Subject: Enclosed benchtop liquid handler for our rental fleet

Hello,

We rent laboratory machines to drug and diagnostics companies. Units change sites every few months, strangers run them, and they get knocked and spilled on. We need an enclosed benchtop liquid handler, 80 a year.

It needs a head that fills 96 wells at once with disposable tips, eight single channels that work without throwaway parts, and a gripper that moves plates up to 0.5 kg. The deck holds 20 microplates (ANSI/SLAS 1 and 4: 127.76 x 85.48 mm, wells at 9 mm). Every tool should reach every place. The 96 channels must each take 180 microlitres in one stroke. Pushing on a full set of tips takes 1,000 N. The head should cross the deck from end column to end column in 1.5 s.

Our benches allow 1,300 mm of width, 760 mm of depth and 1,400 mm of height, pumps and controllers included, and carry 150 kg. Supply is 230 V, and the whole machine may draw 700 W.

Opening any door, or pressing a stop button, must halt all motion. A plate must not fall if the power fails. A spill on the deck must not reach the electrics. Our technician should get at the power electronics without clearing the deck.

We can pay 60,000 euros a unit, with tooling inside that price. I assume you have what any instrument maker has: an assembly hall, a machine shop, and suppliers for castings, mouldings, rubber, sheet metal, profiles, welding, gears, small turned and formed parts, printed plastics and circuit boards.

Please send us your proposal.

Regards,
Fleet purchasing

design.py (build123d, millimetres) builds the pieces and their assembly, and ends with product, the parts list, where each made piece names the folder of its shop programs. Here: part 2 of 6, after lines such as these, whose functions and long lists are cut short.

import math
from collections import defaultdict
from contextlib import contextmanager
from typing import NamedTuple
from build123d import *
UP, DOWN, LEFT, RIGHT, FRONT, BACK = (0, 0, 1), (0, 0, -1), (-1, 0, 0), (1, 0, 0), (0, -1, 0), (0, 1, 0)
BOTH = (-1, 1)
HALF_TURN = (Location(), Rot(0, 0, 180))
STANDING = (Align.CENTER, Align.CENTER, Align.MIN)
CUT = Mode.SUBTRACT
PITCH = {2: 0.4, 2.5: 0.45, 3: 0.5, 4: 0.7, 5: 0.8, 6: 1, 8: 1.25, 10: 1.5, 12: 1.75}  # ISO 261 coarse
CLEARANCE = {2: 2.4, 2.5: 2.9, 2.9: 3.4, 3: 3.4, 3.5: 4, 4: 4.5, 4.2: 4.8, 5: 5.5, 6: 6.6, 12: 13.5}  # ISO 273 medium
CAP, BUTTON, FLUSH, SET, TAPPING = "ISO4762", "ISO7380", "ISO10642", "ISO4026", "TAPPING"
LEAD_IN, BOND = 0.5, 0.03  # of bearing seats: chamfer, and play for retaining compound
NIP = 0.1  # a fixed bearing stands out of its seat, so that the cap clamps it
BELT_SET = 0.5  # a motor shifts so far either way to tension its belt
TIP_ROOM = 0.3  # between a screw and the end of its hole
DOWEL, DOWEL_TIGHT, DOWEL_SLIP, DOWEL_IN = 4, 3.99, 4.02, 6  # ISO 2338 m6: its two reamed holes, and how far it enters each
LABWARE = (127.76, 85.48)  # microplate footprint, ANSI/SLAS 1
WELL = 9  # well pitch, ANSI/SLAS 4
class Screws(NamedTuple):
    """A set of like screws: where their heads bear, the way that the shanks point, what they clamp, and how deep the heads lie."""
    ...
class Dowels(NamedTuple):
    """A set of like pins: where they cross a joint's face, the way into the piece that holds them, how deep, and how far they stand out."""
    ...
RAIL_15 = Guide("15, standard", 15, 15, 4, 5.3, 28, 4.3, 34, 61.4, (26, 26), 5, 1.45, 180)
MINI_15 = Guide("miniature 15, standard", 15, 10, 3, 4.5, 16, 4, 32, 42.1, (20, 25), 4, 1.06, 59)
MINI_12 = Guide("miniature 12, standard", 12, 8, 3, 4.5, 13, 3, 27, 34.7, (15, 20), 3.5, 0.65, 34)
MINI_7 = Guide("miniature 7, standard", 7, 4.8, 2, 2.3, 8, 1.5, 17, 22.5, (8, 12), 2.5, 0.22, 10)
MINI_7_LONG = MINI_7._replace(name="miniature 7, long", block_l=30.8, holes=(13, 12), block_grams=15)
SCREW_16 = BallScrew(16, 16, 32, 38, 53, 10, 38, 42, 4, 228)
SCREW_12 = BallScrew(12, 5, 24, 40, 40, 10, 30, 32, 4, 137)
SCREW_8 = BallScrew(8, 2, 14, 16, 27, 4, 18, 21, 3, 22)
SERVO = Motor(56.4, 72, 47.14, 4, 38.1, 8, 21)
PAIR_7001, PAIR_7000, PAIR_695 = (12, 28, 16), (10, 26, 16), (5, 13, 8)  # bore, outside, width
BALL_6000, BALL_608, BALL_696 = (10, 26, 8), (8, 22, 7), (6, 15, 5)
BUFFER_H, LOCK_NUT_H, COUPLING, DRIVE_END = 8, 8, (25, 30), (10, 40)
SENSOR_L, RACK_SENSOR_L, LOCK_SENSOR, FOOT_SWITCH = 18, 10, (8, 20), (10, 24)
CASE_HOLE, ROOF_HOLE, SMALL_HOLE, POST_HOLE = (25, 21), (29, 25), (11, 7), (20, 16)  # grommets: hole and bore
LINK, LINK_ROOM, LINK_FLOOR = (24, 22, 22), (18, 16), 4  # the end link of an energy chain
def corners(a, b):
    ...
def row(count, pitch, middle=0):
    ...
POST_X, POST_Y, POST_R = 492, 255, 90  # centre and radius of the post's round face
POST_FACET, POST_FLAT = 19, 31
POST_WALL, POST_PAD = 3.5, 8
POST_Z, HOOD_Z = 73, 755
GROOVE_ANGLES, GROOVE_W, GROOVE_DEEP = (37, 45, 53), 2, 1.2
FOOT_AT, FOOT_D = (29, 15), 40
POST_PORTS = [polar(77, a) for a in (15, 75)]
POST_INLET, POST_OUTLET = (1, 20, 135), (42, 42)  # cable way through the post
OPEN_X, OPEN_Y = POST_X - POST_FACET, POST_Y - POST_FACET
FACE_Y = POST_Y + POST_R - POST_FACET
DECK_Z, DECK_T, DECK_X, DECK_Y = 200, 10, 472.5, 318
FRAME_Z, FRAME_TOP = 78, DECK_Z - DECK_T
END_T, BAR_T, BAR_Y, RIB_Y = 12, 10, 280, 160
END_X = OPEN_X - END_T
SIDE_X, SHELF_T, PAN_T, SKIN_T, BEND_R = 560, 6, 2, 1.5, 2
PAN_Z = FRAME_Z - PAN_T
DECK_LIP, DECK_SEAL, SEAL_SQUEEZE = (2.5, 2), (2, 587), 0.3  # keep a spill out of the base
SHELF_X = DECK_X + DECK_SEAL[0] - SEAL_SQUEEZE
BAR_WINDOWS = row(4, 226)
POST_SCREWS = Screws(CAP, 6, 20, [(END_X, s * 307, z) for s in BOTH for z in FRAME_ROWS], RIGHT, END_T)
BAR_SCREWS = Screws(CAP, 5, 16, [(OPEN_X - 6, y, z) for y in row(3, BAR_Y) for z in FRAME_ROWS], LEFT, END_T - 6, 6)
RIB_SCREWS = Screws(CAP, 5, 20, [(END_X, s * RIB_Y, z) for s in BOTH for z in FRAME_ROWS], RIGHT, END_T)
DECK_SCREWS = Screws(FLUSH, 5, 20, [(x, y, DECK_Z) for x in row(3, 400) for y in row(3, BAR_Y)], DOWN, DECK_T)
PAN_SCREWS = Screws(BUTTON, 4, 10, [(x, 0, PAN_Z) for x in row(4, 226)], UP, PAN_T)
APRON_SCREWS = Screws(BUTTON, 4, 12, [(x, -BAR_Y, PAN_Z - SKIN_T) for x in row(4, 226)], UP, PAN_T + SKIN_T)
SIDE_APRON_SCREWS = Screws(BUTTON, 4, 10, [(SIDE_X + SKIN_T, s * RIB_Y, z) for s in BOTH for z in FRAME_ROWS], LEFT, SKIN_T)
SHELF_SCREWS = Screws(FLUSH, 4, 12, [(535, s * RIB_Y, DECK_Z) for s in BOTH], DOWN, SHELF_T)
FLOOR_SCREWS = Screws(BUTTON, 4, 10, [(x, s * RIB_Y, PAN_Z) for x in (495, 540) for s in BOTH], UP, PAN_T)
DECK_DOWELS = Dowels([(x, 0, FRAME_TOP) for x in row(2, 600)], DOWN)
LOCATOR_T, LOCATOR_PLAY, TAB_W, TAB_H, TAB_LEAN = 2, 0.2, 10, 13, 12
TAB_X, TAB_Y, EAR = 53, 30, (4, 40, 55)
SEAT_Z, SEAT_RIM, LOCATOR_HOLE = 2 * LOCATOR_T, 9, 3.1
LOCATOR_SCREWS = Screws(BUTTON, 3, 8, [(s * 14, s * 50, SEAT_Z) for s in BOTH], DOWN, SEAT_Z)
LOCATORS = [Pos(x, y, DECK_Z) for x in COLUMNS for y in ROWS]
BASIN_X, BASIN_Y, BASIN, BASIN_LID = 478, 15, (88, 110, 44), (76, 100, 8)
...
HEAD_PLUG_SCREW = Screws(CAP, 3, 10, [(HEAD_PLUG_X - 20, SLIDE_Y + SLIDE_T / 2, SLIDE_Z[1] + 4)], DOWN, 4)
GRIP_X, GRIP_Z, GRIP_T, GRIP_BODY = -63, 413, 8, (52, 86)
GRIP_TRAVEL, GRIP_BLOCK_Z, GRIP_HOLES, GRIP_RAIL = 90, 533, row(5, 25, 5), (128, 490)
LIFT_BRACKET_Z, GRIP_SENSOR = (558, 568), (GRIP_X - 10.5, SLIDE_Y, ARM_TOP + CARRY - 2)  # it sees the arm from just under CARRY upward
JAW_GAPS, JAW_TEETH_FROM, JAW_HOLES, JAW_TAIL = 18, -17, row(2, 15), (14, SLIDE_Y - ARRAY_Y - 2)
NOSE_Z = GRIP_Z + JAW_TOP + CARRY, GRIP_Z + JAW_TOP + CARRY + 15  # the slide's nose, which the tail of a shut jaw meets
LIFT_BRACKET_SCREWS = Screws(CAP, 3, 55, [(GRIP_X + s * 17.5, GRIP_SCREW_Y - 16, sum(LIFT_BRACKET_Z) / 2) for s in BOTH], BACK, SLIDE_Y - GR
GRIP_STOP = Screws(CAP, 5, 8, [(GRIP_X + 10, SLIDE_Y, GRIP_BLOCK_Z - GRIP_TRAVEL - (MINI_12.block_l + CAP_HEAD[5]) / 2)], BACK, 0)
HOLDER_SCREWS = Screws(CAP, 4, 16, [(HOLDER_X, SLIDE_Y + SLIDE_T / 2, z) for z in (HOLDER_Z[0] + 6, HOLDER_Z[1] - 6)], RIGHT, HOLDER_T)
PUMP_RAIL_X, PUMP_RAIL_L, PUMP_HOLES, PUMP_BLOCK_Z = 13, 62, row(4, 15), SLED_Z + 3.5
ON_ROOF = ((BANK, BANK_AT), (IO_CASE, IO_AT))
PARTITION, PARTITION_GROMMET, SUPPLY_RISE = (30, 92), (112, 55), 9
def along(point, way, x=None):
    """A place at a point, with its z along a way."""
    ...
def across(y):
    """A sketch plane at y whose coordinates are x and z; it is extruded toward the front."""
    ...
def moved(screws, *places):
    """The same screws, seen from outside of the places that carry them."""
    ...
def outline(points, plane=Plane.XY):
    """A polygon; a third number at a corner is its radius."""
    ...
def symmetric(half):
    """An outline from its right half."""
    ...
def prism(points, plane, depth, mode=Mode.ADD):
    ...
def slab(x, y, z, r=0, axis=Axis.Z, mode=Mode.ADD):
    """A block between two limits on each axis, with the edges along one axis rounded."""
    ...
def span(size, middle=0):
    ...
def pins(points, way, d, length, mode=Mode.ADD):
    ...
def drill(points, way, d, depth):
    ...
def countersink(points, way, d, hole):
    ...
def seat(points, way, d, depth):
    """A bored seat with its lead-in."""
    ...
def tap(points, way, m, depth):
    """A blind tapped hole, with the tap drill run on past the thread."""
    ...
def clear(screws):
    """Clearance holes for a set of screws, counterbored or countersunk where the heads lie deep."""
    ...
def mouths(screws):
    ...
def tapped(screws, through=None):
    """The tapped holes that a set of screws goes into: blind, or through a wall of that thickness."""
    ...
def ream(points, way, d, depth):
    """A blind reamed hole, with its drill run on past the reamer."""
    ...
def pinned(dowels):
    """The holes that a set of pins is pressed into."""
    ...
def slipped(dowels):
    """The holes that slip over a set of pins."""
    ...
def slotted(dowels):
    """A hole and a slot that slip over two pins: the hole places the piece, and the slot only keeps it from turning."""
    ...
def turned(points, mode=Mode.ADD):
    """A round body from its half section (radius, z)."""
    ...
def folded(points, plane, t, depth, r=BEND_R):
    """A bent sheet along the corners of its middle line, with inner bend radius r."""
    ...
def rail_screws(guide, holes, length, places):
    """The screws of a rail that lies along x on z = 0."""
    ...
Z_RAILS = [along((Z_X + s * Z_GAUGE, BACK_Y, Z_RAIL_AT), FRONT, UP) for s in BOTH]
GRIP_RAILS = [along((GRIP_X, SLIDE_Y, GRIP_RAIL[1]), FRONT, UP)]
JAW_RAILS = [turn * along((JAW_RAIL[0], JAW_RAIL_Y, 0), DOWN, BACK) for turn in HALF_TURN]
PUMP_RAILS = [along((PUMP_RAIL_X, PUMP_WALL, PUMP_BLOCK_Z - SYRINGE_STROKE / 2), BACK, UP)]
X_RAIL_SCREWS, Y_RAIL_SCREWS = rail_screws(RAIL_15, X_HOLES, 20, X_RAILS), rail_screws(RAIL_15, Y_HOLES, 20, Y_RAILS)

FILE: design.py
Z_RAIL_SCREWS, GRIP_RAIL_SCREWS = rail_screws(MINI_15, Z_HOLES, 12, Z_RAILS), rail_screws(MINI_12, GRIP_HOLES, 10, GRIP_RAILS)
JAW_RAIL_SCREWS, PUMP_RAIL_SCREWS = rail_screws(MINI_7, JAW_HOLES, 6, JAW_RAILS), rail_screws(MINI_7_LONG, PUMP_HOLES[::3], 6, PUMP_RAILS)
X_DRIVE, Y_DRIVE = along((X_SHOULDER, 0, X_AXIS_Z), RIGHT, BACK), along((X0, Y_SHOULDER, Y_AXIS_Z), FRONT, RIGHT)
X_NUT_AT, Y_NUT_AT = along((X_NUT, 0, X_AXIS_Z), LEFT, FRONT), along((X0, Y_NUT, Y_AXIS_Z), FRONT, RIGHT)
# A chain's end link runs along x, and is screwed down on z = 0: first the fixed end, then the moving one.
X_LINKS = [Pos(X_BRACKET[0], X_CHAIN_Y[1], X_TRAY_Z + HOOD_T), along((X_BRACKET[0], X_CHAIN_Y[0], X_ARM_Z), DOWN, RIGHT)]
Y_LINKS = [along((Y_CHAIN_X, 0, Y_TRAY_Z + HOOD_T), UP, BACK), along((Y_ARM_X, Y_BRACKET[1], Y_CHAIN_Z), LEFT, BACK)]
END_STRIKES = [turn * Pos(0, DOOR_T - DECK_Y, HOOD_Z) for turn in HALF_TURN]
SIDE_STRIKES = [turn * Pos(SIDE_X + 1 - DOOR_T, 0, HOOD_Z) * Rot(0, 0, 90) for turn in HALF_TURN]
# A door has its origin on its pivot, reaches along +x and faces -y; a door of the other hand reaches along -x.
FRONT_DOORS = [(Pos(-hand * PIVOT_X, -PIVOT_Y, 0), hand) for hand in (1, -1)]
SIDE_DOORS = [(Pos(hand * SIDE_PIVOT[0], -SIDE_PIVOT[1], 0) * Rot(0, 0, hand * 90), hand) for hand in (1, -1)]
REAR_AT = Pos(0, PIVOT_Y, 0) * Rot(0, 0, 180)


def swing(out):
    """How far a door opens until it lies on the post's ridge, which stands so far out from its pivot."""
    beside = POST_X - PIVOT_X
    return round(180 - math.degrees(math.atan2(out, beside) + math.asin(PIVOT_BACK / math.hypot(out, beside))), 1)


FRONT_SWING, SIDE_SWING = swing(POST_Y + POST_R - PIVOT_Y), swing(POST_X + POST_R - SIDE_PIVOT[0])


# ---------------------------------------------------------------- posts and base


def make_post():
    """An extrusion with a round, grooved face; it has ports for the foot and the top plate."""
    flat, inner = POST_R - POST_FACET, POST_R - POST_WALL
    with BuildPart() as post:
        with BuildSketch():
            with BuildLine():
                Polyline((0, POST_R), (-POST_FACET, flat), (-POST_FACET, flat - POST_FLAT), (flat - POST_FLAT, -POST_FACET), (flat, -POST_FACET), (POST_R, 0))
                RadiusArc((POST_R, 0), (0, POST_R), -POST_R)
            make_face()
            with BuildSketch(mode=CUT):
                pad = POST_PAD - POST_FACET
                with BuildLine():
                    Polyline((1.5, inner), (pad, 74), (pad, 37), (37, pad), (74, pad), (inner, 1.5))
                    RadiusArc((inner, 1.5), (1.5, inner), -inner)
                make_face()
                with Locations(Pos(*FOOT_AT) * Rot(0, 0, 225)):
                    Circle(9.5, mode=CUT)
                    Rectangle(20, 5, align=(Align.MIN, Align.CENTER), mode=CUT)
                for x, y in POST_PORTS:
                    with Locations(Pos(x, y) * Rot(0, 0, math.degrees(math.atan2(y, x)))):
                        Circle(6, mode=CUT)
                        Rectangle(12, 5, align=(Align.MIN, Align.CENTER), mode=CUT)
            with Locations(FOOT_AT):
                Circle((12 - PITCH[12]) / 2, mode=CUT)
            with Locations(*POST_PORTS):
                Circle((6 - PITCH[6]) / 2, mode=CUT)
            with Locations(*[Rot(0, 0, a) * Pos(POST_R, 0) for a in GROOVE_ANGLES]):
                Rectangle(2 * GROOVE_DEEP, GROOVE_W, mode=CUT)
        extrude(amount=HOOD_Z - POST_Z)
        drill([(*FOOT_AT, 0)], UP, 12, 45)
        drill([(*FOOT_AT, HOOD_Z - POST_Z)], DOWN, 12, 28)
        drill([(x, y, HOOD_Z - POST_Z) for x, y in POST_PORTS], DOWN, 6, 16)
        drill([(-POST_FACET, y - POST_Y, z - POST_Z) for _, y, z in POST_SCREWS.heads if y > 0], RIGHT, 6, POST_PAD)
        drill([(POST_INLET[0], POST_INLET[1], POST_INLET[2] - POST_Z)], (1, 1, 0), POST_HOLE[0], 6)
    return post.part


def make_post_left():
    with BuildPart() as post:
        add(mirror(make_post(), Plane.YZ, mode=Mode.PRIVATE))
    return post.part


def make_base_end():
    with BuildPart() as end:
        slab((END_X, OPEN_X), span(2 * (DECK_Y - 2)), (FRAME_Z, FRAME_TOP))
        for s in BOTH:
            for y in ((25, RIB_Y - 22), (RIB_Y + 22, BAR_Y - 14)):
                slab((END_X, OPEN_X), (s * y[0], s * y[1]), span(68, PANEL_Z), 10, Axis.X, CUT)
        for screws in (POST_SCREWS, BAR_SCREWS, RIB_SCREWS):
            clear(screws)
    return end.part


def make_base_bar():
    """Three alike: each has the holes of deck and pan."""
    with BuildPart() as bar:
        slab(span(2 * END_X), span(BAR_T), (FRAME_Z, FRAME_TOP))
        for x in BAR_WINDOWS:
            slab(span(186, x), span(BAR_T), span(68, PANEL_Z), 10, Axis.Y, CUT)
        middle = lambda screws: screws._replace(heads=[h for h in screws.heads if h[1] == 0])
        for screws in (middle(DECK_SCREWS), PAN_SCREWS, *(moved(middle(BAR_SCREWS), turn) for turn in HALF_TURN)):
            tapped(screws)
        tapped(moved(FRAME_EARTH, Pos(0, -BAR_Y, 0)), BAR_T)
        pinned(DECK_DOWELS)
    return bar.part


def make_side_rib():
    beside = lambda screws: moved(screws._replace(heads=[h for h in screws.heads if h[1] > 0]), Pos(0, -RIB_Y, 0))
    with BuildPart() as rib:
        slab((OPEN_X, SIDE_X), span(BAR_T), (FRAME_Z, DECK_Z - SHELF_T))
        slab((OPEN_X + 16, SIDE_X - 16), span(BAR_T), span(68, PANEL_Z), 10, Axis.Y, CUT)
        for screws in (RIB_SCREWS, SIDE_APRON_SCREWS, SHELF_SCREWS, FLOOR_SCREWS):
            tapped(beside(screws))
    return rib.part


def board_holes(size, middle=(0, 0)):
    return [(middle[0] + a, middle[1] + b) for a, b in corners(size[0] - 2 * BOARD_INSET, size[1] - 2 * BOARD_INSET)]


def unit_place(unit, z):
    return Pos(*unit.at, z) * Rot(0, 0, -90)


def unit_screws(unit, floor, t):
    """Two, across the corners and from below; a washer keeps them from entering too far."""
    length = 4 if unit.m == 3 else 6
    grip = max(t, length - unit.enters + TIP_ROOM)
    return moved(Screws(BUTTON, unit.m, length, [(a, b, -grip) for a, b in corners(*unit.holes)[::3]], UP, grip), unit_place(unit, floor + t))


def raised_screws(unit):
    """Four, through a case's floor and the sleeves that the unit stands on."""
    grip = SKIN_T + SUPPLY_RISE
    return moved(Screws(BUTTON, unit.m, 12, [(a, b, -grip) for a, b in corners(*unit.holes)], UP, grip), unit_place(unit, grip))


def fan_screws(x, y, z):
    return Screws(BUTTON, 4, 10, [(x + a, y, z + b) for a, b in corners(FAN_SQUARE, FAN_SQUARE)], FRONT, SKIN_T)


def vents(x, y, z):
    """Slots in a rear wall, too narrow for a finger."""
    for level in row(7, 9, z):
        slab(span(58, x), (y - SKIN_T, y), span(5, level), 2, Axis.Y, CUT)


def make_pan():
    with BuildPart() as pan:
        slab(span(2 * DECK_X), span(2 * BAR_Y + 2 * BAR_T), (PAN_Z, FRAME_Z), 4)
        clear(PAN_SCREWS)
        for unit in PAN_UNITS:
            clear(unit_screws(unit, PAN_Z, PAN_T))
        clear(moved(APRON_SCREWS, *HALF_TURN))
        drill([(x, y, PAN_Z) for x, y in board_holes(MOTION_BOARD, MOTION_AT)], UP, 4.2, PAN_T)
        drill([(x, y, PAN_Z) for x, y in (EARTH_AT, *PAN_EARTHS)], UP, 4, PAN_T)
    return pan.part


def make_apron(rear=False):
    s = 1 if rear else -1
    with BuildPart() as apron:
        folded([(s * (BAR_Y - BAR_T), PAN_Z - SKIN_T / 2), (s * (DECK_Y + SKIN_T / 2), PAN_Z - SKIN_T / 2), (s * (DECK_Y + SKIN_T / 2), APRON_TOP)], Plane.YZ.offset(-DECK_X), SKIN_T, 2 * DECK_X)
        clear(moved(APRON_SCREWS, HALF_TURN[rear]))
        if rear:  # inlet, fan and serial ports
            wall = (DECK_Y, REAR_Y)
            slab(span(INLET_CUT[0], INLET_X), wall, span(INLET_CUT[1], PANEL_Z), 1, Axis.Y, CUT)
            for x in PORT_X:
                slab(span(19, x), wall, span(11, PANEL_Z), 2, Axis.Y, CUT)
            vents(*BASE_FAN)
            drill([APRON_EARTH], FRONT, 4, SKIN_T)
            clear(fan_screws(*BASE_FAN))
            clear(PORT_SCREWS)
        else:
            drill([FRONT_EARTH], UP, 4, SKIN_T)
    return apron.part


def make_side_apron(stop=False):
    with BuildPart() as apron:
        wall = (SIDE_X, SIDE_X + SKIN_T)
        slab(wall, span(2 * OPEN_Y - 1), (PAN_Z - SKIN_T, DECK_Z), 1, Axis.X)
        clear(SIDE_APRON_SCREWS)
        drill([(SIDE_X, SIDE_EARTH_Y if stop else -SIDE_EARTH_Y, PANEL_Z)], RIGHT, 4, SKIN_T)
        if stop:  # for the stop button
            drill([(SIDE_X, STOP_Y, PANEL_Z)], RIGHT, STOP_HOLE, SKIN_T)
        else:  # air inlet
            for z in row(7, 9, PANEL_Z):
                for y in row(2, 90):
                    slab(wall, span(75, y), span(5, z), 2, Axis.X, CUT)
    return apron.part


def side_bay(x, z, t):
    """A plate between two posts, from x out to the side apron."""
    half = [(x, OPEN_X + POST_Y + 39 - x), (POST_X + 39, OPEN_Y - 0.5), (SIDE_X, OPEN_Y - 0.5)]
    prism([*half, *((a, -b) for a, b in half[::-1])], Plane.XY.offset(z), t)


def make_side_floor():
    """Shuts a side bay, and with it the mains bay, from below. The basin's overflow leaves by its hole."""
    with BuildPart() as floor:
        side_bay(OPEN_X, PAN_Z, PAN_T)
        clear(FLOOR_SCREWS)
        drill([(*OVERFLOW, PAN_Z)], UP, BASIN_THREAD[0] + 0.5, PAN_T)
    return floor.part


def make_shelf(basin=False):
    """Carries the deck's level out to the side door; the other side's is turned half round."""
    s = 1 if basin else -1
    with BuildPart() as shelf:
        side_bay(SHELF_X, DECK_Z - SHELF_T, SHELF_T)
        clear(SHELF_SCREWS)
        drill([(SIDE_PIVOT[0], -s * SIDE_PIVOT[1], DECK_Z)], DOWN, 5, SHELF_T)
        drill([(x, s * y, z) for x, y, z in SIDE_SWITCHES[1:]], DOWN, FOOT_SWITCH[0], SHELF_T)
        if basin:
            drill([(x, y, DECK_Z) for x, y in (DRAIN, OVERFLOW)], DOWN, 18, SHELF_T)
            drill([(*RINSE_HOLE, DECK_Z)], DOWN, SMALL_HOLE[0], SHELF_T)
    return shelf.part


def make_deck():
    """Its lips lie over the aprons' top edges, so that a spill runs off outside."""
    with BuildPart() as deck:
        slab(span(2 * DECK_X), span(2 * DECK_Y), (FRAME_TOP, DECK_Z))
        slab(span(2 * DECK_X), span(2 * (DECK_Y + DECK_LIP[0])), (DECK_Z - DECK_LIP[1], DECK_Z))
        clear(DECK_SCREWS)
        slotted(DECK_DOWELS)
        tapped(moved(LOCATOR_SCREWS, *LOCATORS))  # blind, so that no spill reaches the supplies
        tapped(DECK_EARTH)
        tapped(BASIN_SCREWS, DECK_T)
        drill([(x, y, DECK_Z) for x, y in corners(2 * PIVOT_X, 2 * PIVOT_Y)], DOWN, 5, DECK_T)
        drill(FRONT_SWITCHES, DOWN, FOOT_SWITCH[0], DECK_T)
    return deck.part


def make_deck_seal():
    """A strip that is squeezed between the deck and a shelf."""
    with BuildPart() as seal:
        slab((DECK_X, DECK_X + DECK_SEAL[0]), span(DECK_SEAL[1]), (DECK_Z - SHELF_T, DECK_Z))
    return seal.part


def locator_ears(z):
    for s in BOTH:
        slab((s * EAR[0], s * EAR[1]), (0, s * EAR[2]), z, 4)
    drill(LOCATOR_SCREWS.heads, DOWN, LOCATOR_HOLE, SEAT_Z)


def make_locator():
    """A nest for one microplate (ANSI/SLAS 1): eight leaning tabs lead it in to their play at the seat's height, and two ears take the screws."""
    t, slope = LOCATOR_T, math.tan(math.radians(TAB_LEAN))
    lean, middle = (TAB_H - t / 2) * slope, LOCATOR_PLAY + t / 2 * math.hypot(1, slope) - (SEAT_Z - t / 2) * slope
    x, y = (size / 2 + middle for size in LABWARE)
    with BuildPart() as locator:
        slab(span(2 * x - 8), span(2 * y - 8), (0, t))
        for s in BOTH:
            folded([(-y - lean, TAB_H), (-y, t / 2), (y, t / 2), (y + lean, TAB_H)], Plane.YZ.offset(s * TAB_X - TAB_W / 2), t, TAB_W, t)
            folded([(-x - lean, TAB_H), (-x, t / 2), (x, t / 2), (x + lean, TAB_H)], across(s * TAB_Y + TAB_W / 2), t, TAB_W, t)
        fillet([e for e in locator.edges().filter_by(GeomType.LINE) if e.center().Z > TAB_H - 1 and e.length < 2 * t], 4)
        locator_ears((0, t))
    return locator.part


def make_locator_seat():
    """A frame in the nest that bears the plate's rim above the tabs' bends."""
    z, (w, d), notch = (LOCATOR_T, SEAT_Z), (round(size) + 1 for size in LABWARE), (TAB_W + 1, 8)
    with BuildPart() as frame:
        slab(span(w), span(d), z, 2)
        locator_ears(z)
        slab(span(w - 2 * SEAT_RIM), span(d - 2 * SEAT_RIM), z, 4, mode=CUT)
        for a, b in corners(2 * TAB_X, d):
            slab(span(notch[0], a), span(notch[1], b), z, mode=CUT)
        for a, b in corners(w, 2 * TAB_Y):
            slab(span(notch[1], a), span(notch[0], b), z, mode=CUT)
    return frame.part


def make_basin():
    """Rinses each needle in a well of its own: liquid rises from a gallery, spills over the ledge, and is sucked from the sump.

    If the suction fails, it leaves over the weir by its own weight.
    """
    top, (near, far), (m, pitch, deep) = DECK_Z + BASIN[2], span(BASIN_ROOM, BASIN_Y), BASIN_THREAD
    wells = [(WELL_X, y, LEDGE_Z) for y in row(8, WELL, BASIN_Y)]
    with BuildPart() as basin:
        slab(span(BASIN[0], BASIN_X), span(BASIN[1], BASIN_Y), (DECK_Z, top), 3)
        slab((2 * WELL_X - SUMP_X[0], SUMP_X[1]), (near, far), (LEDGE_Z, top), 7, mode=CUT)
        slab(SUMP_X, (near, far), (WEIR_Z, top), 7, mode=CUT)
        slab(SUMP_X, (near, OVERFLOW[1] - 12), (SUMP_Z, top), 7, mode=CUT)
        drill(wells, DOWN, WELL_D, LEDGE_Z - RINSE[2])
        drill([RINSE], FRONT, m - pitch, RINSE[1] - wells[0][1] + WELL_D)
        drill([RINSE], FRONT, m, deep + 2)
        drill([(x, y, DECK_Z) for x, y in (DRAIN, OVERFLOW)], UP, m - pitch, BASIN[2])
        drill([(x, y, DECK_Z) for x, y in (DRAIN, OVERFLOW)], UP, m, deep + 2)
        drill([(x, y, top) for x, y, _ in BASIN_SCREWS.heads], DOWN, CLEARANCE[4], BASIN[2])
    return basin.part


def make_basin_lid():
    low = DECK_Z + BASIN[2]
    with BuildPart() as lid:
        slab(span(BASIN_LID[0], BASIN_X), span(BASIN_LID[1], BASIN_Y), (low, low + BASIN_LID[2]), 3)
        drill([(WELL_X, y, low) for y in row(8, WELL, BASIN_Y)], UP, WELL_D, BASIN_LID[2])
        clear(BASIN_SCREWS)
    return lid.part


# ---------------------------------------------------------------- top frame and hood


def make_top_plate():
    """Ties two posts together, and carries the beams and the doors' upper pivots."""
    r, (horn_x, horn_y, horn_edge) = POST_R - TOP_INSET, TOP_HORN
    with BuildPart() as plate:
        half = [(TOP_X, horn_y, 8), (horn_x, horn_y), (horn_x, horn_edge), (OPEN_X, horn_edge, 8), (POST_X, POST_Y + r), (POST_X + r + 1e-3, POST_Y + r)]
        prism([*half, *((p[0], -p[1], *p[2:]) for p in half[::-1])], Plane.XY.offset(HOOD_Z), TOP_T)
        fillet(plate.edges().filter_by(Axis.Z).group_by(Axis.X)[-1], r - 1)
        for s in BOTH:
            drill([(POST_X + POST_OUTLET[0], s * (POST_Y + POST_OUTLET[1]), HOOD_Z)], UP, 26, TOP_T)
            drill([(x, s * y, HOOD_Z) for x, y in ((PIVOT_X, PIVOT_Y), SIDE_PIVOT)], UP, 5, TOP_T)
        for x, y, _ in SIDE_SENSORS:
            slab(span(KEEPER[1], SIDE_KEEPER[0]), span(KEEPER[0], y), (HOOD_Z, TOP_Z), KEEPER[1] / 2 - 0.1, mode=CUT)
            slab((TOP_X - 10, x - SENSOR_WALL), span(24, y), (HOOD_Z, TOP_Z), 6, mode=CUT)
        drill(SIDE_SENSORS, LEFT, LOCK_SENSOR[0], SENSOR_WALL)
        pinned(BEAM_DOWELS)
        for screws in (PORT_TOP_SCREWS, POST_TOP_SCREWS):
            clear(screws)
        tapped(BEAM_SCREWS, TOP_T)
        tapped(moved(STRIKE_SCREWS, SIDE_STRIKES[0]), TOP_T)
    return plate.part


def keepers(width, z):
    for x in KEEPERS:
        slab(span(KEEPER[0], x), span(width, KEEPER_Y), z, width / 2 - 0.1, mode=CUT)


def make_beam():
    """The front one; it carries an X rail on a milled seat with a shoulder, and takes the cams of the locks."""
    front = lambda screws: screws._replace(heads=[h for h in screws.heads if h[1] < 0])
    with BuildPart() as beam:
        half = [(TOP_HORN[0] - 4, BEAM_Z), (TOP_HORN[0] - 4, TOP_Z), (BEAM_X, TOP_Z), (BEAM_X, BEAM_TOP)]
        prism(symmetric(half), across(BEAM_W / 2 - BEAM_Y), BEAM_W)
        slab(span(X_RAIL_L), (RAIL_15.rail_w / 2 - BEAM_Y, BEAM_W / 2 - BEAM_Y), (BEAM_TOP, BEAM_TOP + RAIL_SHOULDER))
        keepers(KEEPER[1], (BEAM_Z, BEAM_Z + KEEPER_DEEP))
        drill(END_SENSORS, FRONT, LOCK_SENSOR[0], BEAM_W)
        clear(front(moved(BEAM_SCREWS, *HALF_TURN)))
        for screws in (X_RAIL_SCREWS, moved(CROSS_SCREWS, *HALF_TURN), HOOD_SCREWS, moved(STRIKE_SCREWS._replace(grip=STRIKE_T + HOOD_T), END_STRIKES[0])):
            tapped(front(screws))
        slipped(BEAM_DOWELS._replace(spots=[(y / BEAM_Y * x, -BEAM_Y, z) for x, y, z in BEAM_DOWELS.spots]))
        pinned(CROSS_DOWELS)
    return beam.part

def make_cross_plate(motor=False):
    """Stands on both beams: the right one holds the X screw's floating bearing, the left one its motor."""
    turn, s = HALF_TURN[motor], -1 if motor else 1
    x, edge, leg = (s * CROSS_X, s * (CROSS_X + CROSS_T)), BEAM_Y + BEAM_W / 2, BEAM_Y - BEAM_W / 2 - 3
    half = [(226, CROSS_ARCH, 8), (226, BEAM_TOP + 4), (leg, BEAM_TOP + 4, 3.5), (leg, BEAM_TOP), (edge, BEAM_TOP), (edge, BEAM_TOP + CROSS_FOOT), (ROOF_Y - 5, BEAM_TOP + CROSS_FOOT, 8), (ROOF_Y - 5, CROSS_TOP)]
    with BuildPart() as plate:
        prism(symmetric(half), Plane.YZ.offset(min(x)), CROSS_T)
        slab(x, (-225, -130), (CROSS_ARCH + 20, CROSS_TOP - 18), 8, Axis.X, CUT)
        slab(x, (165, 225), (X_TRAY_Z + 2, CROSS_TOP - 18), 8, Axis.X, CUT)
        clear(moved(CROSS_SCREWS, turn))
        slotted(CROSS_DOWELS._replace(spots=[(sum(x) / 2, k * BEAM_Y, BEAM_TOP) for k in BOTH]))
        clear(moved(ROOF_BAR_SCREWS, turn))
        tapped(moved(ROOF_SCREWS, turn))
        drill([(x[0], y, z) for _, y, z in X_TRAY_SCREWS.heads], (s, 0, 0), 4, CROSS_T)
        drill([(x[0], y, BRIDGE_MID) for y in X_BUFFERS], (s, 0, 0), 4, CROSS_T)
        if motor:
            seat([(x[1], 0, X_AXIS_Z)], RIGHT, SERVO.pilot + 0.1, CROSS_T)
            drill([(x[1], a, X_AXIS_Z + b) for a, b in corners(SERVO.square, SERVO.square)], RIGHT, CLEARANCE[4], CROSS_T)
            drill([X_SENSOR], LEFT, 5, CROSS_T)
        else:
            seat([(x[1], 0, X_AXIS_Z)], LEFT, BALL_6000[1], CROSS_T)
            slab(x, (LOOM_CROSSING - 12, LOOM_CROSSING + 52), (CROSS_ARCH - 10, X_AXIS_Z - 2), 8, Axis.X, CUT)  # the loom passes on its way down to the Y chain
    return plate.part


def make_roof_bar():
    with BuildPart() as bar:
        slab(span(2 * CROSS_X), span(ROOF_BAR[0]), (CROSS_TOP - ROOF_BAR[1], CROSS_TOP))
        for turn in HALF_TURN:
            tapped(moved(ROOF_BAR_SCREWS._replace(heads=ROOF_BAR_SCREWS.heads[1:]), turn * Pos(0, -ROOF_BAR_Y, 0)))
    return bar.part


def make_roof_tray():
    y, z = ROOF_Y - HOOD_T / 2, ROOF_Z - HOOD_T / 2
    with BuildPart() as tray:
        folded([(-y, z - 22), (-y, z), (y, z), (y, z - 22)], Plane.YZ.offset(-ROOF_X), HOOD_T, 2 * ROOF_X)
        clear(moved(ROOF_SCREWS, *HALF_TURN))
        clear(moved(HOOD_END_SCREWS, *HALF_TURN))
        drill([(x, y, ROOF_Z) for x, y in ROOF_HOLES], DOWN, ROOF_HOLE[0], HOOD_T)
        for size, at in ON_ROOF:
            clear(moved(roof_screws(size), at))
    return tray.part


def make_hood_panel():
    y, t = HOOD_T / 2 - FACE_Y, HOOD_T
    corner = HOOD_SHOULDER + (HOOD_EDGE - t / 2) * math.tan(math.radians(45 - HOOD_SLOPE / 2))
    lip = (-HOOD_LIP_Y, corner + (-HOOD_LIP_Y - y) * math.tan(math.radians(HOOD_SLOPE)))
    with BuildPart() as panel:
        folded([(y, HOOD_Z + 20), (y, corner), lip], Plane.YZ.offset(-OPEN_X), t, 2 * OPEN_X, HOOD_EDGE - t)
        slab(span(2 * OPEN_X), span(t, y), (HOOD_Z + 6, HOOD_Z + 20))
        for s in BOTH:
            slab((s * (TOP_HORN[0] + 1), s * OPEN_X), span(t, y), (HOOD_Z, HOOD_Z + 6))
        folded([(BEAM_W / 2 - BEAM_Y - 2, HOOD_Z + t / 2), (y, HOOD_Z + t / 2), (y, HOOD_Z + 20)], Plane.YZ.offset(1 - TOP_HORN[0]), t, 2 * TOP_HORN[0] - 2)
        keepers(KEEPER_HOOD_W, (HOOD_Z, BEAM_Z))
        clear(HOOD_SCREWS)
        clear(moved(STRIKE_SCREWS._replace(grip=STRIKE_T + t), END_STRIKES[0]))
    return panel.part


def hood_body(wall):
    """The hood's end, less a wall: the posts' outline, which tucks in as it rises, under an arch from front to rear."""
    past = 2 if wall else 0
    with BuildPart() as body:
        for z in (HOOD_Z - past, 805, 855, 905, CROWN_Z + 4):
            share = (z - HOOD_Z) / (HOOD_SHOULDER + 6 - HOOD_Z)
            rise = 0.1 * share + 0.9 * share**2
            ridge = POST_Y + POST_R - POST_FACET * rise - wall
            side, r = POST_X + POST_R - TUCK * rise - wall, POST_R - (POST_FACET - 2) * rise - wall
            add(outline([(RIM_X - 40, -ridge), (side, -ridge, r), (side, ridge, r), (RIM_X - 40, ridge)], Plane.XY.offset(z)))
        loft()
        with Locations(along((RIM_X - 50, 0, CROWN_Z - CROWN_R), RIGHT, DOWN)):
            Cylinder(CROWN_R - wall, 250, align=STANDING, mode=Mode.INTERSECT)
        fillet([e for e in body.edges() if e.bounding_box().min.Z > HOOD_SHOULDER - 8 and e.center().X > RIM_X], HOOD_EDGE - wall)
        inner = OPEN_X + 0.5 + wall
        half = [(RIM_X + wall, HOOD_LIP_Y - wall), (inner, HOOD_LIP_Y - wall), (inner, FACE_Y - 0.4 * wall), (inner + 40, FACE_Y + 40 - 0.4 * wall), (620, FACE_Y + 40)]
        plan = outline([*((x, -y) for x, y in half), *half[::-1]], Plane.XY.offset(HOOD_Z - 5))
        extrude(plan, amount=220, dir=UP, taper=DRAFT, mode=Mode.INTERSECT)
    return body.part


def make_hood_end():
    """A shell that stands on two posts; four bosses under its crown are screwed to the roof tray."""
    lip = ROOF_Z + 0.5
    with BuildPart() as end:
        add(hood_body(0))
        add(hood_body(CAP_WALL), mode=CUT)
        prism(symmetric([(FACE_Y - 3, HOOD_Z - 1), (FACE_Y - 7, lip)]), Plane.YZ.offset(RIM_X - 1), OPEN_X + 7 - RIM_X, CUT)
        for x, y, z in mouths(HOOD_END_SCREWS):
            high = CROWN_Z - CROWN_R + math.sqrt(CROWN_R**2 - y**2) - CAP_WALL - z
            with Locations((x, y, z)):
                Cone(BOSS_D / 2, BOSS_D / 2 + high / 50, high + 1.5, align=STANDING)
                Cone(1.4, 1.4 - high / 100, high - 0.5, align=STANDING, mode=CUT)
    return end.part


# ---------------------------------------------------------------- doors


def handle_screws(x):
    return Screws(BUTTON, 4, 12, [(x, DOOR_BACK, z) for z in HANDLE_LEGS], FRONT, DOOR_T)


def lock_hole(x):
    """16 mm cam lock: a round hole with two flats."""
    with BuildSketch(across(DOOR_BACK)) as hole:
        with Locations((x, LOCK_Z)):
            Circle(8.1)
            Rectangle(20, 14.2, mode=Mode.INTERSECT)
    extrude(hole.sketch, amount=DOOR_T, dir=FRONT, mode=CUT)


def make_door(handle, reach):
    with BuildPart() as door:
        slab((-PIVOT_IN, reach), (DOOR_FACE, DOOR_BACK), (DOOR_Z, DOOR_TOP), 1, Axis.Y)
        for screws in (BLOCK_SCREWS, HINGE_SCREWS, HINGE_LEG_SCREW, handle_screws(handle), moved(CATCH_SCREWS, Pos(CATCH_REACH, 0, 0))):
            clear(screws)
        lock_hole(LOCK_REACH)
    return door.part


def make_rear_panel():
    edge, (w, h) = PIVOT_X + PIVOT_IN, NOTCH
    notch = [(-NOTCH_X - w / 2, DOOR_Z), (-NOTCH_X - w / 2, DOOR_Z + h, w / 2 - 1), (-NOTCH_X + w / 2, DOOR_Z + h, w / 2 - 1), (-NOTCH_X + w / 2, DOOR_Z)]
    with BuildPart() as panel:
        prism([(-edge, DOOR_Z, 1), *notch, (edge, DOOR_Z, 1), (edge, DOOR_TOP, 1), (-edge, DOOR_TOP, 1)], across(DOOR_BACK), DOOR_T)
        for s in BOTH:
            clear(moved(BLOCK_SCREWS, Pos(s * PIVOT_X, 0, 0)))
            clear(handle_screws(s * REAR_HANDLE))
            lock_hole(s * REAR_LOCK)
    return panel.part


def make_pivot_block():
    with BuildPart() as block:
        slab(span(BLOCK_W), (DOOR_BACK, -DOOR_BACK), (BLOCK_Z, BLOCK_Z + BLOCK_H), 1)
        drill([(0, 0, BLOCK_Z)], UP, PIVOT_D + 0.1, BLOCK_H)
        drill([(0, 0, BLOCK_Z + BLOCK_H)], DOWN, 11, 2.5)
        tapped(BLOCK_SCREWS)
    return block.part


def make_top_hinge():
    low = DOOR_TOP - HINGE_LUG
    with BuildPart() as hinge:
        prism([(DOOR_BACK, DOOR_TOP - HINGE_H), (DOOR_BACK + 3.5, DOOR_TOP - HINGE_H), (DOOR_BACK + 3.5, low), (-DOOR_BACK, low), (-DOOR_BACK, DOOR_TOP), (DOOR_BACK, DOOR_TOP)], Plane.YZ.offset(-BLOCK_W / 2), BLOCK_W)
        drill([(0, 0, low)], UP, PIVOT_D + 0.1, HINGE_LUG)
        tapped(HINGE_SCREWS)
        tapped(HINGE_LEG_SCREW, 3.5)
    return hinge.part


def make_door_glide():
    """Catches the free end of a shut door on the deck, if it is leant on. Its magnet latches on the switch that lies flush beneath."""
    with BuildPart() as glide:
        slab(span(22), (DOOR_BACK, DOOR_BACK + GLIDE_T), (GLIDE_Z, BLOCK_Z + 14), 2, Axis.Y)
        tapped(CATCH_SCREWS, GLIDE_T)
        ream([(0, MAGNET_Y, GLIDE_Z)], UP, MAGNET_HOLE, MAGNET[1])
    return glide.part


def make_door_strike():
    with BuildPart() as strike:
        slab(span(STRIKE[0]), (0, STRIKE[1]), (-STRIKE_T, 0), 2)
        clear(STRIKE_SCREWS)
    return strike.part


# ---------------------------------------------------------------- gantry


def make_bridge():
    half, front, rear = BRIDGE_WINDOW
    with BuildPart() as bridge:
        slab(span(2 * BRIDGE_X, X0), span(2 * BRIDGE_Y), (BRIDGE_Z, BRIDGE_TOP), 5)
        slab(span(2 * half, X0), (front, rear), (BRIDGE_Z, BRIDGE_TOP), 6.5, mode=CUT)
        clear(X_BLOCK_SCREWS)
        for screws in (Y_RAIL_SCREWS, moved(NUT_BLOCK_SCREWS, X_NUT_AT), moved(HOUSING_SCREWS, Y_DRIVE), Y_END_SCREWS, X_BRACKET_SCREWS):
            tapped(screws, BRIDGE_T)
        tapped(Y_TRAY_SCREWS)
        pinned(BRIDGE_PINS)
        pinned(Y_RAIL_PINS)
    return bridge.part


def make_drive_housing(wings):
    """Holds a screw's fixed bearings in line with its motor; with wings it lies in the bridge's window."""
    length, h, ledge = HOUSING_L if wings else HOUSING_L - CROSS_T, HOUSING / 2, BRIDGE_TOP - Y_AXIS_Z
    with BuildPart() as housing:
        prism(symmetric([(h, -h), (h, ledge, 10.5), (WING, ledge), (WING, h)] if wings else [(h, -h), (h, h)]), Plane.XY.offset(-length), length - NIP)
        seat([(0, 0, -NIP)], DOWN, PAIR_7001[1], PAIR_7001[2] - NIP)
        drill([(0, 0, 0)], DOWN, 24, length)
        drill([(0, 0, -length)], UP, SERVO.pilot + 0.1, length - PAIR_7001[2] - 5)
        drill([(0, h, -33)], FRONT, 10.5, h)  # for the key to the coupling's set screw
        tapped(CAP_SCREWS_16)
        tapped(Y_MOTOR_SCREWS if wings else X_MOTOR_SCREWS)
        if wings:
            clear(HOUSING_SCREWS)
    return housing.part


def make_bearing_cap():
    with BuildPart() as cap:
        slab(span(HOUSING), span(42), (0, CAP_T), 4)
        drill([(0, 0, 0)], UP, 22, CAP_T)
        drill([(x, 0, 0) for x in Y_BUFFERS], UP, 4, CAP_T)
        clear(CAP_SCREWS_16)
    return cap.part


def make_nut_block():
    foot = NUT_FOOT[1] - NUT_RISE
    with BuildPart() as block:
        prism(symmetric([(NUT_FOOT[0], -NUT_RISE), (NUT_FOOT[0], foot), (28, foot), (28, 21)]), Plane.XY, NUT_BLOCK_L)
        seat([(0, 0, 0)], UP, SCREW_16.body + 0.1, NUT_BLOCK_L)
        tapped(NUT_SCREWS_16)
        clear(NUT_BLOCK_SCREWS)
    return block.part


def make_y_end_block():
    half = [(HOUSING / 2, Y_AXIS_Z - 16), (HOUSING / 2, BRIDGE_TOP, 6), (WING, BRIDGE_TOP), (WING, BRIDGE_TOP + 8)]
    with BuildPart() as block:
        prism([(X0 + x, *rest) for x, *rest in symmetric(half)], across(Y_END), Y_END_T)
        seat([(X0, Y_END - Y_END_T, Y_AXIS_Z)], BACK, BALL_6000[1], Y_END_T)
        drill([(X0 + x, Y_END, Y_AXIS_Z) for x in Y_BUFFERS], FRONT, 4, Y_END_T)
        drill([Y_SENSOR], FRONT, 5, Y_END_T)
        clear(Y_END_SCREWS)
    return block.part


def make_x_chain_tray():
    t, (near, far) = HOOD_T, X_TRAY_Y
    x, z = CROSS_X - t / 2, X_TRAY_Z + t / 2
    with BuildPart() as tray:
        folded([(-x, z + 22), (-x, z), (x, z), (x, z + 22)], across(far - 8), t, far - 8 - near)
        folded([(near, z), (far, z), (far, z + 16)], Plane.YZ.offset(10 - x), t, 2 * x - 20)
        for s in BOTH:
            drill([(s * CROSS_X, y, z) for _, y, z in X_TRAY_SCREWS.heads], (-s, 0, 0), CLEARANCE[4], t)
        slab(span(2 * CROSS_X), (165, 225), (X_TRAY_Z + 6, X_TRAY_Z + 30), 3, Axis.X, CUT)
        clear(moved(LINK_SCREWS, X_LINKS[0]))
    return tray.part


def make_y_chain_tray():
    t, x = HOOD_T, X0 + BRIDGE_X
    with BuildPart() as tray:
        folded([(x + t / 2, BRIDGE_TOP - 1), (x + t / 2, Y_TRAY_Z + t / 2), (x + Y_TRAY[0], Y_TRAY_Z + t / 2)], across(Y_TRAY[1] / 2), t, Y_TRAY[1])
        clear(Y_TRAY_SCREWS)
        clear(moved(LINK_SCREWS, Y_LINKS[0]))
    return tray.part


def make_x_chain_bracket():
    """Reaches over the tray, and the chain's moving end hangs from it."""
    (x, y), t, edge = X_BRACKET, HOOD_T, X_TRAY_Y[0] - 5
    with BuildPart() as bracket:
        folded([(y - 8, BRIDGE_TOP + t / 2), (edge, BRIDGE_TOP + t / 2), (edge, X_ARM_Z + t / 2), (X_CHAIN_Y[0] + LINK[1] / 2, X_ARM_Z + t / 2)], Plane.YZ.offset(x - 15), t, 30)
        clear(X_BRACKET_SCREWS)
        clear(moved(LINK_SCREWS, X_LINKS[1]))
    return bracket.part


def make_y_chain_bracket():
    (x, y), t, edge = Y_BRACKET, HOOD_T, Y_ARM_X + HOOD_T / 2
    with BuildPart() as bracket:
        folded([(x - 8, CARRIAGE_TOP + t / 2), (edge, CARRIAGE_TOP + t / 2), (edge, Y_CHAIN_Z + 9)], across(y + 15), t, 30)
        clear(Y_BRACKET_SCREWS)
        clear(moved(LINK_SCREWS, Y_LINKS[1]))
    return bracket.part


# ---------------------------------------------------------------- carriage, Z drive and cover


def make_carriage():
    with BuildPart() as plate:
        slab(span(2 * CARRIAGE_X, X0), CARRIAGE_Y, (CARRIAGE_Z, CARRIAGE_TOP), 4)
        slab(span(110, X0), (-200, -95), (CARRIAGE_Z, CARRIAGE_TOP), 10, mode=CUT)
        clear(Y_BLOCK_SCREWS)
        clear(CHEEK_SCREWS)
        for screws in (moved(NUT_BLOCK_SCREWS, Y_NUT_AT), Y_BRACKET_SCREWS):
            tapped(screws, CARRIAGE_T)
        pinned(CARRIAGE_PINS)
        slipped(CHEEK_DOWELS)
    return plate.part


def make_cheek():
    """The right side plate: it hangs the back plate and the cover from the carriage."""
    (neck, leg), x = CHEEK_Y, X0 + CHEEK_X
    edge = [(CARRIAGE_Y[0], CARRIAGE_Z), (CARRIAGE_Y[0], 748, 10), (neck, 708, 10), (leg, 680, 10), (leg, BACK_Z[1]), (BACK_REAR, BACK_Z[1]), (BACK_REAR, CARRIAGE_Z)]
    with BuildPart() as cheek:
        prism(edge, Plane.YZ.offset(x), CHEEK_T)
        slab((x, x + CHEEK_T), span(CHEEK_WINDOW[0], LOOM_Y), CHEEK_WINDOW[1], 5, Axis.X, CUT)  # passes the loom's plug
        pinned(CHEEK_DOWELS._replace(spots=CHEEK_DOWELS.spots[1:]))
        clear(BACK_SCREWS)
        tapped(CHEEK_SCREWS._replace(heads=CHEEK_SCREWS.heads[3:]))
        tapped(COVER_SCREWS, CHEEK_T)
    return cheek.part


def make_cheek_left():
    with BuildPart() as cheek:
        add(mirror(make_cheek(), Plane.YZ.offset(X0), mode=Mode.PRIVATE))
    return cheek.part


def both_cheeks(screws):
    return [screws, screws._replace(heads=[(2 * X0 - x, y, z) for x, y, z in screws.heads], way=RIGHT)]


def make_back_plate():
    (low, step, top), (left, right), y = BACK_Z, span(2 * CHEEK_X, X0), (BACK_Y, BACK_REAR)
    edge = [(left, step), (SKIRT_STEP - 5, step, 7), (SKIRT_STEP - 5, low), (right, low), (right, top), (TOWER[1], top, 7), (TOWER[1], Z_TOP), (TOWER[0], Z_TOP), (TOWER[0], top, 7), (left, top)]
    with BuildPart() as plate:
        prism(edge, across(BACK_REAR), BACK_T)
        slab(span(Z_NUT_BLOCK[0] + 4, Z_X), y, (Z_NUT - Z_NUT_BLOCK[1] + Z_RANGE[0] - BUFFER_H, Z_NUT + Z_RANGE[1] + BUFFER_H), 7, Axis.Y, CUT)
        for z in ((450, 560), (585, 690)):
            slab((left + 22, Z_X - Z_GAUGE - 22), y, z, 10, Axis.Y, CUT)
        drill([Z_SENSOR], BACK, 5, BACK_T)
        clear(Z_DRIVE_SCREWS)
        clear(Z_END_SCREWS)
        tapped(Z_RAIL_SCREWS, BACK_T)
        for dowels in (Z_RAIL_PINS, Z_DRIVE_DOWELS, Z_END_DOWEL):
            pinned(dowels)
        for screws in both_cheeks(BACK_SCREWS):
            tapped(screws)
    return plate.part


def make_z_drive_block():
    """The Z screw's fixed bearings, and a shelf from which the motor hangs."""
    y = (BACK_REAR, Z_Y + 29)
    with BuildPart() as block:
        slab(span(44, Z_X), y, (Z_SHOULDER + NIP, Z_TOP))
        slab(TOWER, y, (Z_TOP - Z_SHELF_T, Z_TOP))
        seat([(Z_X, Z_Y, Z_SHOULDER + NIP)], UP, PAIR_7000[1], PAIR_7000[2] - NIP)
        drill([(Z_X, Z_Y, Z_SHOULDER)], UP, 22, Z_TOP - Z_SHOULDER)
        drill([(Z_X + Z_CENTRES, Z_Y, Z_TOP)], DOWN, SERVO.pilot + 2 * BELT_SET, Z_SHELF_T)
        tapped(Z_DRIVE_SCREWS)
        slipped(Z_DRIVE_DOWELS)
        tapped(Z_CAP_SCREWS)
        tapped(Z_MOTOR_SCREWS, Z_SHELF_T)
    return block.part


def make_z_cap():
    with BuildPart() as cap:
        slab(span(38, Z_X), span(38, Z_Y), (Z_SHOULDER - Z_CAP_T, Z_SHOULDER), 4)
        drill([(Z_X, Z_Y, Z_SHOULDER)], DOWN, 20.5, Z_CAP_T)
        clear(Z_CAP_SCREWS)
    return cap.part


def make_z_end_block():
    with BuildPart() as block:
        slab(span(40, Z_X), (BACK_REAR, Z_Y + 17), (Z_END - Z_END_T, Z_END))
        seat([(Z_X, Z_Y, Z_END)], DOWN, BALL_608[1], BALL_608[2] + 0.5)
        drill([(Z_X, Z_Y, Z_END)], DOWN, 18, Z_END_T)
        tapped(Z_END_SCREWS)
        slipped(Z_END_DOWEL)
    return block.part


def make_z_nut_block():
    z = (Z_NUT - Z_NUT_BLOCK[1], Z_NUT)
    with BuildPart() as block:
        slab(span(Z_NUT_BLOCK[0], Z_X), (SLIDE_BACK, Z_Y + 17), z)
        seat([(Z_X, Z_Y, Z_NUT)], DOWN, SCREW_12.body + 0.1, Z_NUT_BLOCK[1])
        drill([(Z_X, BACK_Y + BACK_T / 2, Z_NUT)], DOWN, 4, Z_NUT_BLOCK[1])
        tapped(Z_NUT_SCREWS)
        tapped(Z_LINK_SCREWS)
    return block.part


def make_cover():
    x, y, t = COVER_X - SKIN_T / 2, COVER_Y + SKIN_T / 2, SKIN_T
    with BuildPart() as cover:
        folded([(X0 - x, COVER_REAR), (X0 - x, y), (X0 + x, y), (X0 + x, COVER_REAR)], Plane.XY.offset(COVER_Z[0]), t, COVER_Z[1] - COVER_Z[0], COVER_R - t)
        slab(span(2 * COVER_X, X0), span(CLEARANCE[4], COVER_SCREW_Y), (COVER_SLOT_Z, COVER_Z[1]), mode=CUT)
        slab(span(2 * COVER_X, X0), span(CLEARANCE[4], COVER_SCREW_Y), (HOOK_Z - HOOK_DROP, HOOK_Z), mode=CUT)
        slab(span(2 * COVER_X, X0), (COVER_SCREW_Y - CLEARANCE[4] / 2, COVER_REAR), span(CLEARANCE[4], HOOK_Z - HOOK_DROP), mode=CUT)
        for screws in (*both_cheeks(COVER_SCREWS), COVER_RIB_SCREWS):
            clear(screws)
    return cover.part


def make_skirt():
    """The cover's lower step: it lies inside the cover, and is cut away on the left."""
    x, y, t, (low, step, top) = COVER_X - 1.5 * SKIN_T, COVER_Y + 1.5 * SKIN_T, SKIN_T, SKIRT_Z
    with BuildPart() as skirt:
        folded([(X0 - x, SKIRT_REAR), (X0 - x, y), (X0 + x, y), (X0 + x, SKIRT_REAR)], Plane.XY.offset(low), t, top - low, COVER_R - 2 * t)
        away = [(-200, step), (SKIRT_STEP, step, SKIRT_R), (SKIRT_STEP, low, SKIRT_R), (0, low), (0, low - 5), (-200, low - 5)]
        prism(away, across(SKIRT_REAR), 140, CUT)
    return skirt.part


def make_cover_rib():
    foot, top, h = COVER_RIB
    with BuildPart() as rib:
        prism([(COVER_RIB_X + x, COVER_Y - y) for x, y in symmetric([(foot / 2, 0), (foot / 2, 1.5), (top / 2, h)])], Plane.XY.offset(COVER_Z[0]), COVER_Z[1] - COVER_Z[0])
        for x in COVER_GROOVES:
            slab(span(GROOVE_W, COVER_RIB_X + x), span(2 * GROOVE_DEEP, COVER_Y - h), COVER_Z, mode=CUT)
        tapped(COVER_RIB_SCREWS)
    return rib.part

def make_slide():
    """Its nose stops the gripper's lift at the carrying height while the jaws are shut."""
    (left, right), (low, top), y, notch = SLIDE_X, SLIDE_Z, (SLIDE_Y, SLIDE_BACK), ARRAY_X - HEAD_X - 2
    nose = [(notch, NOSE_Z[1], 7), (GRIP_X + JAW_TAIL[0], NOSE_Z[1]), (GRIP_X + JAW_TAIL[0], NOSE_Z[0])]
    with BuildPart() as slide:
        prism([(left, GRIP_Z + 2), (notch, GRIP_Z + 2, 7), *nose, (right, low), (right, top), (left, top)], across(SLIDE_BACK), SLIDE_T)
        drill([(HEAD_AT * Pos(HEAD_SENSOR)).position], BACK, 8, HEAD_BACK_T + SLIDE_T)
        drill([GRIP_SENSOR], BACK, 5, SLIDE_T)
        slab(span(56, ARRAY_X), y, (490, 560), 10, Axis.Y, CUT)
        for screws in (Z_BLOCK_SCREWS, Z_LINK_SCREWS, moved(HEAD_FOOT_SCREWS, HEAD_AT)):
            clear(screws)
        for screws in (moved(HEAD_SCREWS, HEAD_AT), MANIFOLD_SCREWS, LIFT_BRACKET_SCREWS, GRIP_RAIL_SCREWS, GRIP_STOP):
            tapped(screws, SLIDE_T)
        for screws in (LIFT_SCREWS, HOLDER_SCREWS, HEAD_PLUG_SCREW):
            tapped(screws)
        drill([(x, SLIDE_Y, z) for x, z in board_holes(HEAD_BOARD, HEAD_BOARD_AT)], BACK, 3, SLIDE_T)
        slipped(Dowels([(ARRAY_X + x, SLIDE_Y, TIP_Z + z) for x, _, z in HEAD_DOWELS.spots], FRONT))
        pinned(SLIDE_PINS)
    return slide.part


# ---------------------------------------------------------------- 96-channel head


def make_syringe_block():
    with BuildPart() as block:
        slab(span(2 * HEAD_X), span(2 * HEAD_Y), (BARREL_Z, BARREL_TOP))
        drill([(x, y, BARREL_Z) for x, y in CHANNELS], UP, BARREL_D, BARREL_TOP - BARREL_Z)
        drill([(x, y, BARREL_Z) for x, y in CHANNELS], UP, 4, MANDREL_THREAD + 1.5)
        drill([(x, y, BARREL_TOP) for x, y in CHANNELS], DOWN, *SEAL_SEAT)  # O-ring 3 x 1, squeezed 15 %; it fills 69 % of its gland
        countersink([(x, y, BARREL_TOP) for x, y in CHANNELS], DOWN, SEAL_SEAT[0] + 2 * SEAL_LEAD, SEAL_SEAT[0])
        drill([(x, y, BARREL_Z) for x, y in STRIPPER_COLUMNS], UP, COLUMN_D, BARREL_TOP - BARREL_Z)
        drill([(x, y, BARREL_TOP) for x, y in STRIPPER_COLUMNS], DOWN, *SPRING_SEAT)
        seat([(s * HEAD_SCREW_X, 0, BARREL_TOP) for s in BOTH], DOWN, BALL_696[1] + BOND, BALL_696[2])
        drill([(s * HEAD_SCREW_X, 0, BARREL_TOP) for s in BOTH], DOWN, 12.5, BALL_696[2] + 1)
        tapped(SEAL_SCREWS)
        tapped(BARREL_SCREWS)
        slipped(HEAD_DOWELS)
    return block.part


def make_mandrel():
    """Its nose leads a disposable tip onto the slow taper."""
    (collar, high), (small, start, end), r, bore = MANDREL_COLLAR, TIP_SEAT, MANDREL_D / 2, MANDREL_BORE / 2
    nose = [(bore, 0), (MANDREL_TIP / 2, 0), (small / 2, start), (r, end), (r, BARREL_Z - high)]
    stem = [(1.5, BARREL_Z), (1.5, BARREL_Z + 1.5), (2, BARREL_Z + 2), (2, BARREL_Z + MANDREL_THREAD - 0.5), (1.5, BARREL_Z + MANDREL_THREAD), (bore, BARREL_Z + MANDREL_THREAD)]
    with BuildPart() as mandrel:
        turned([*nose, (collar / 2, BARREL_Z - high), (collar / 2, BARREL_Z), *stem])
    return mandrel.part


def make_plunger():
    """Its origin is the top of its head."""
    (d, h), r = PLUNGER_HEAD, PLUNGER_D / 2
    with BuildPart() as plunger:
        turned([(0, 0), (d / 2, 0), (d / 2, -h), (r, -h), (r, 0.8 - PLUNGER_L), (r - 0.3, -PLUNGER_L), (0, -PLUNGER_L)])
    return plunger.part


def make_seal_plate():
    with BuildPart() as plate:
        slab(span(2 * PLATE_X), span(2 * HEAD_Y), (BARREL_TOP, BARREL_TOP + SEAL_PLATE_T), 2)
        drill([(x, y, BARREL_TOP) for x, y in CHANNELS], UP, SEAL_PLATE_HOLE, SEAL_PLATE_T)
        countersink([(x, y, BARREL_TOP + SEAL_PLATE_T) for x, y in CHANNELS], DOWN, SEAL_PLATE_HOLE + 2 * LEAD_IN, SEAL_PLATE_HOLE)
        clear(SEAL_SCREWS)
    return plate.part


def make_retainer():
    """Holds the plungers' heads with play, so that each follows its seal; every stroke begins by taking that play up."""
    with BuildPart() as plate:
        slab(span(2 * PLATE_X), span(2 * HEAD_Y - 2), (RETAINER_Z, DRIVE_PLATE_Z), 2)
        drill([(x, y, RETAINER_Z) for x, y in CHANNELS], UP, PLUNGER_D + 0.4, RETAINER_T)
        drill([(x, y, DRIVE_PLATE_Z) for x, y in CHANNELS], DOWN, PLUNGER_HEAD[0] + 0.4, PLUNGER_HEAD[1] + 0.1)
        tapped(RETAINER_SCREWS, RETAINER_T)
    return plate.part


def make_plunger_plate():
    with BuildPart() as plate:
        slab(span(2 * HEAD_X - 2), span(2 * HEAD_Y - 1), (DRIVE_PLATE_Z, DRIVE_PLATE_TOP), 3)
        drill([(s * HEAD_SCREW_X, 0, DRIVE_PLATE_Z) for s in BOTH], UP, SCREW_8.d + 1, DRIVE_PLATE_T)
        clear(RETAINER_SCREWS)
        tapped(HEAD_NUT_SCREWS, DRIVE_PLATE_T)
    return plate.part


def make_motor_plate():
    screws = [(s * HEAD_SCREW_X, 0, MOTOR_PLATE_Z) for s in BOTH]
    with BuildPart() as plate:
        slab(span(2 * HEAD_X - 2), span(2 * HEAD_Y), (MOTOR_PLATE_Z, HEAD_TOP))
        seat(screws, UP, BALL_696[1] + BOND, BALL_696[2])
        drill(screws, UP, 12.5, MOTOR_PLATE_T)
        drill([(0, HEAD_MOTOR_Y, MOTOR_PLATE_Z)], UP, SERVO.pilot + 2 * BELT_SET, 2)
        drill([(0, HEAD_MOTOR_Y, MOTOR_PLATE_Z)], UP, 14, MOTOR_PLATE_T)
        drill([(s * IDLER_AT[0], IDLER_AT[1], HEAD_TOP) for s in BOTH], DOWN, 4, MOTOR_PLATE_T)
        tapped(HEAD_MOTOR_SCREWS, MOTOR_PLATE_T)
        tapped(MOTOR_PLATE_SCREWS)
    return plate.part


def make_head_back():
    """Screwed to the slide at both ends, so that the two bear the 1000 N that seats the tips as one plate."""
    y = (HEAD_Y, HEAD_Y + HEAD_BACK_T)
    with BuildPart() as plate:
        slab(span(2 * HEAD_X), y, (BARREL_Z, HEAD_TOP))
        slab(span(50), y, (160, 192), 10, Axis.Y, CUT)
        drill([HEAD_SENSOR], BACK, 5, HEAD_BACK_T)
        drill(HEAD_DOWELS.spots, BACK, DOWEL_TIGHT, HEAD_BACK_T)
        for screws in (BARREL_SCREWS, MOTOR_PLATE_SCREWS, HEAD_SCREWS):
            clear(screws)
        tapped(HEAD_STOP, HEAD_BACK_T)
        tapped(HEAD_FOOT_SCREWS, HEAD_BACK_T)
    return plate.part


def make_stripper():
    """Stepped from the middle outward, so that it frees two columns of tips at a time; its thinnest step comes level with the mandrels' ends."""
    with BuildPart() as plate:
        slab(span(130), span(76), (STRIPPER_TOP - STRIPPER_T, STRIPPER_TOP), 4)
        for k in range(1, 6):
            slab(span((12 - 2 * k) * WELL), span(76), (STRIPPER_TOP - STRIPPER_T - k * STRIPPER_STEP, STRIPPER_TOP))
        drill([(x, y, STRIPPER_TOP) for x, y in CHANNELS], DOWN, STRIPPER_HOLE, STRIPPER_TOP)
        clear(STRIPPER_SCREWS)
    return plate.part


def make_column():
    """The plunger plate pushes it down at the end of its stroke, and with it the stripper."""
    (d, h), r, length = COLUMN_HEAD, COLUMN_D / 2 - 0.04, DRIVE_PLATE_Z - STRIPPER_TOP
    with BuildPart() as column:
        turned([(0, 0), (r - 0.3, 0), (r, 0.3), (r, length - h), (d / 2, length - h), (d / 2, length), (0, length)])
        tap([(0, 0, 0)], UP, 3, 7)
    return column.part


def make_spring(wire, outside, length):
    with BuildPart() as spring:
        pins([(0, 0, 0)], UP, outside, length)
        drill([(0, 0, 0)], UP, outside - 2 * wire, length)
    return spring.part


# ---------------------------------------------------------------- eight single channels


def make_lift_frame():
    """Eight gear motors slide into it, one over the other, each beside a window for its pinion; a set screw holds each by its nose."""
    x, (d, _, nose, shaft) = span(LIFT_T, LIFT_X), LIFT_MOTOR
    with BuildPart() as frame:
        slab(x, (LIFT_Y, SLIDE_BACK), LIFT_Z)
        slab((x[1] - LEAD_GROOVE[0], x[1]), (LIFT_Y, SLIDE_BACK), (LIFT_Z[0], LIFT_Z[0] + LEAD_GROOVE[1]), mode=CUT)  # for the sensors' leads
        for web, z, s in zip(LIFT_WEBS, LIFT_LEVELS, LIFT_SIDES):
            slab(x, (web, web - s * (2 * shaft + 0.5)), span(2 * PINION_R + 3, z), 2.5, Axis.X, CUT)
            drill([(LIFT_X, web, z)], (0, s, 0), LIFT_PILOT, LIFT_WEB)
            drill([(LIFT_X, web + s * LIFT_WEB, z)], (0, s, 0), d + 0.3, 100)
            drill([(LIFT_X, web, z)], (0, -s, 0), CLEARANCE[nose], 100)  # lets the reamer in, and a rod that pushes the motor out
        drill([(x[0], y, z) for _, y, z in NOSE_SCREWS.heads], RIGHT, NOSE_SCREWS.m, LIFT_T / 2)
        clear(LIFT_SCREWS)
        for screws, dowels in zip((LOWER_GUIDE_SCREWS, UPPER_GUIDE_SCREWS), GUIDE_DOWELS):
            tapped(screws)
            pinned(dowels)
    return frame.part
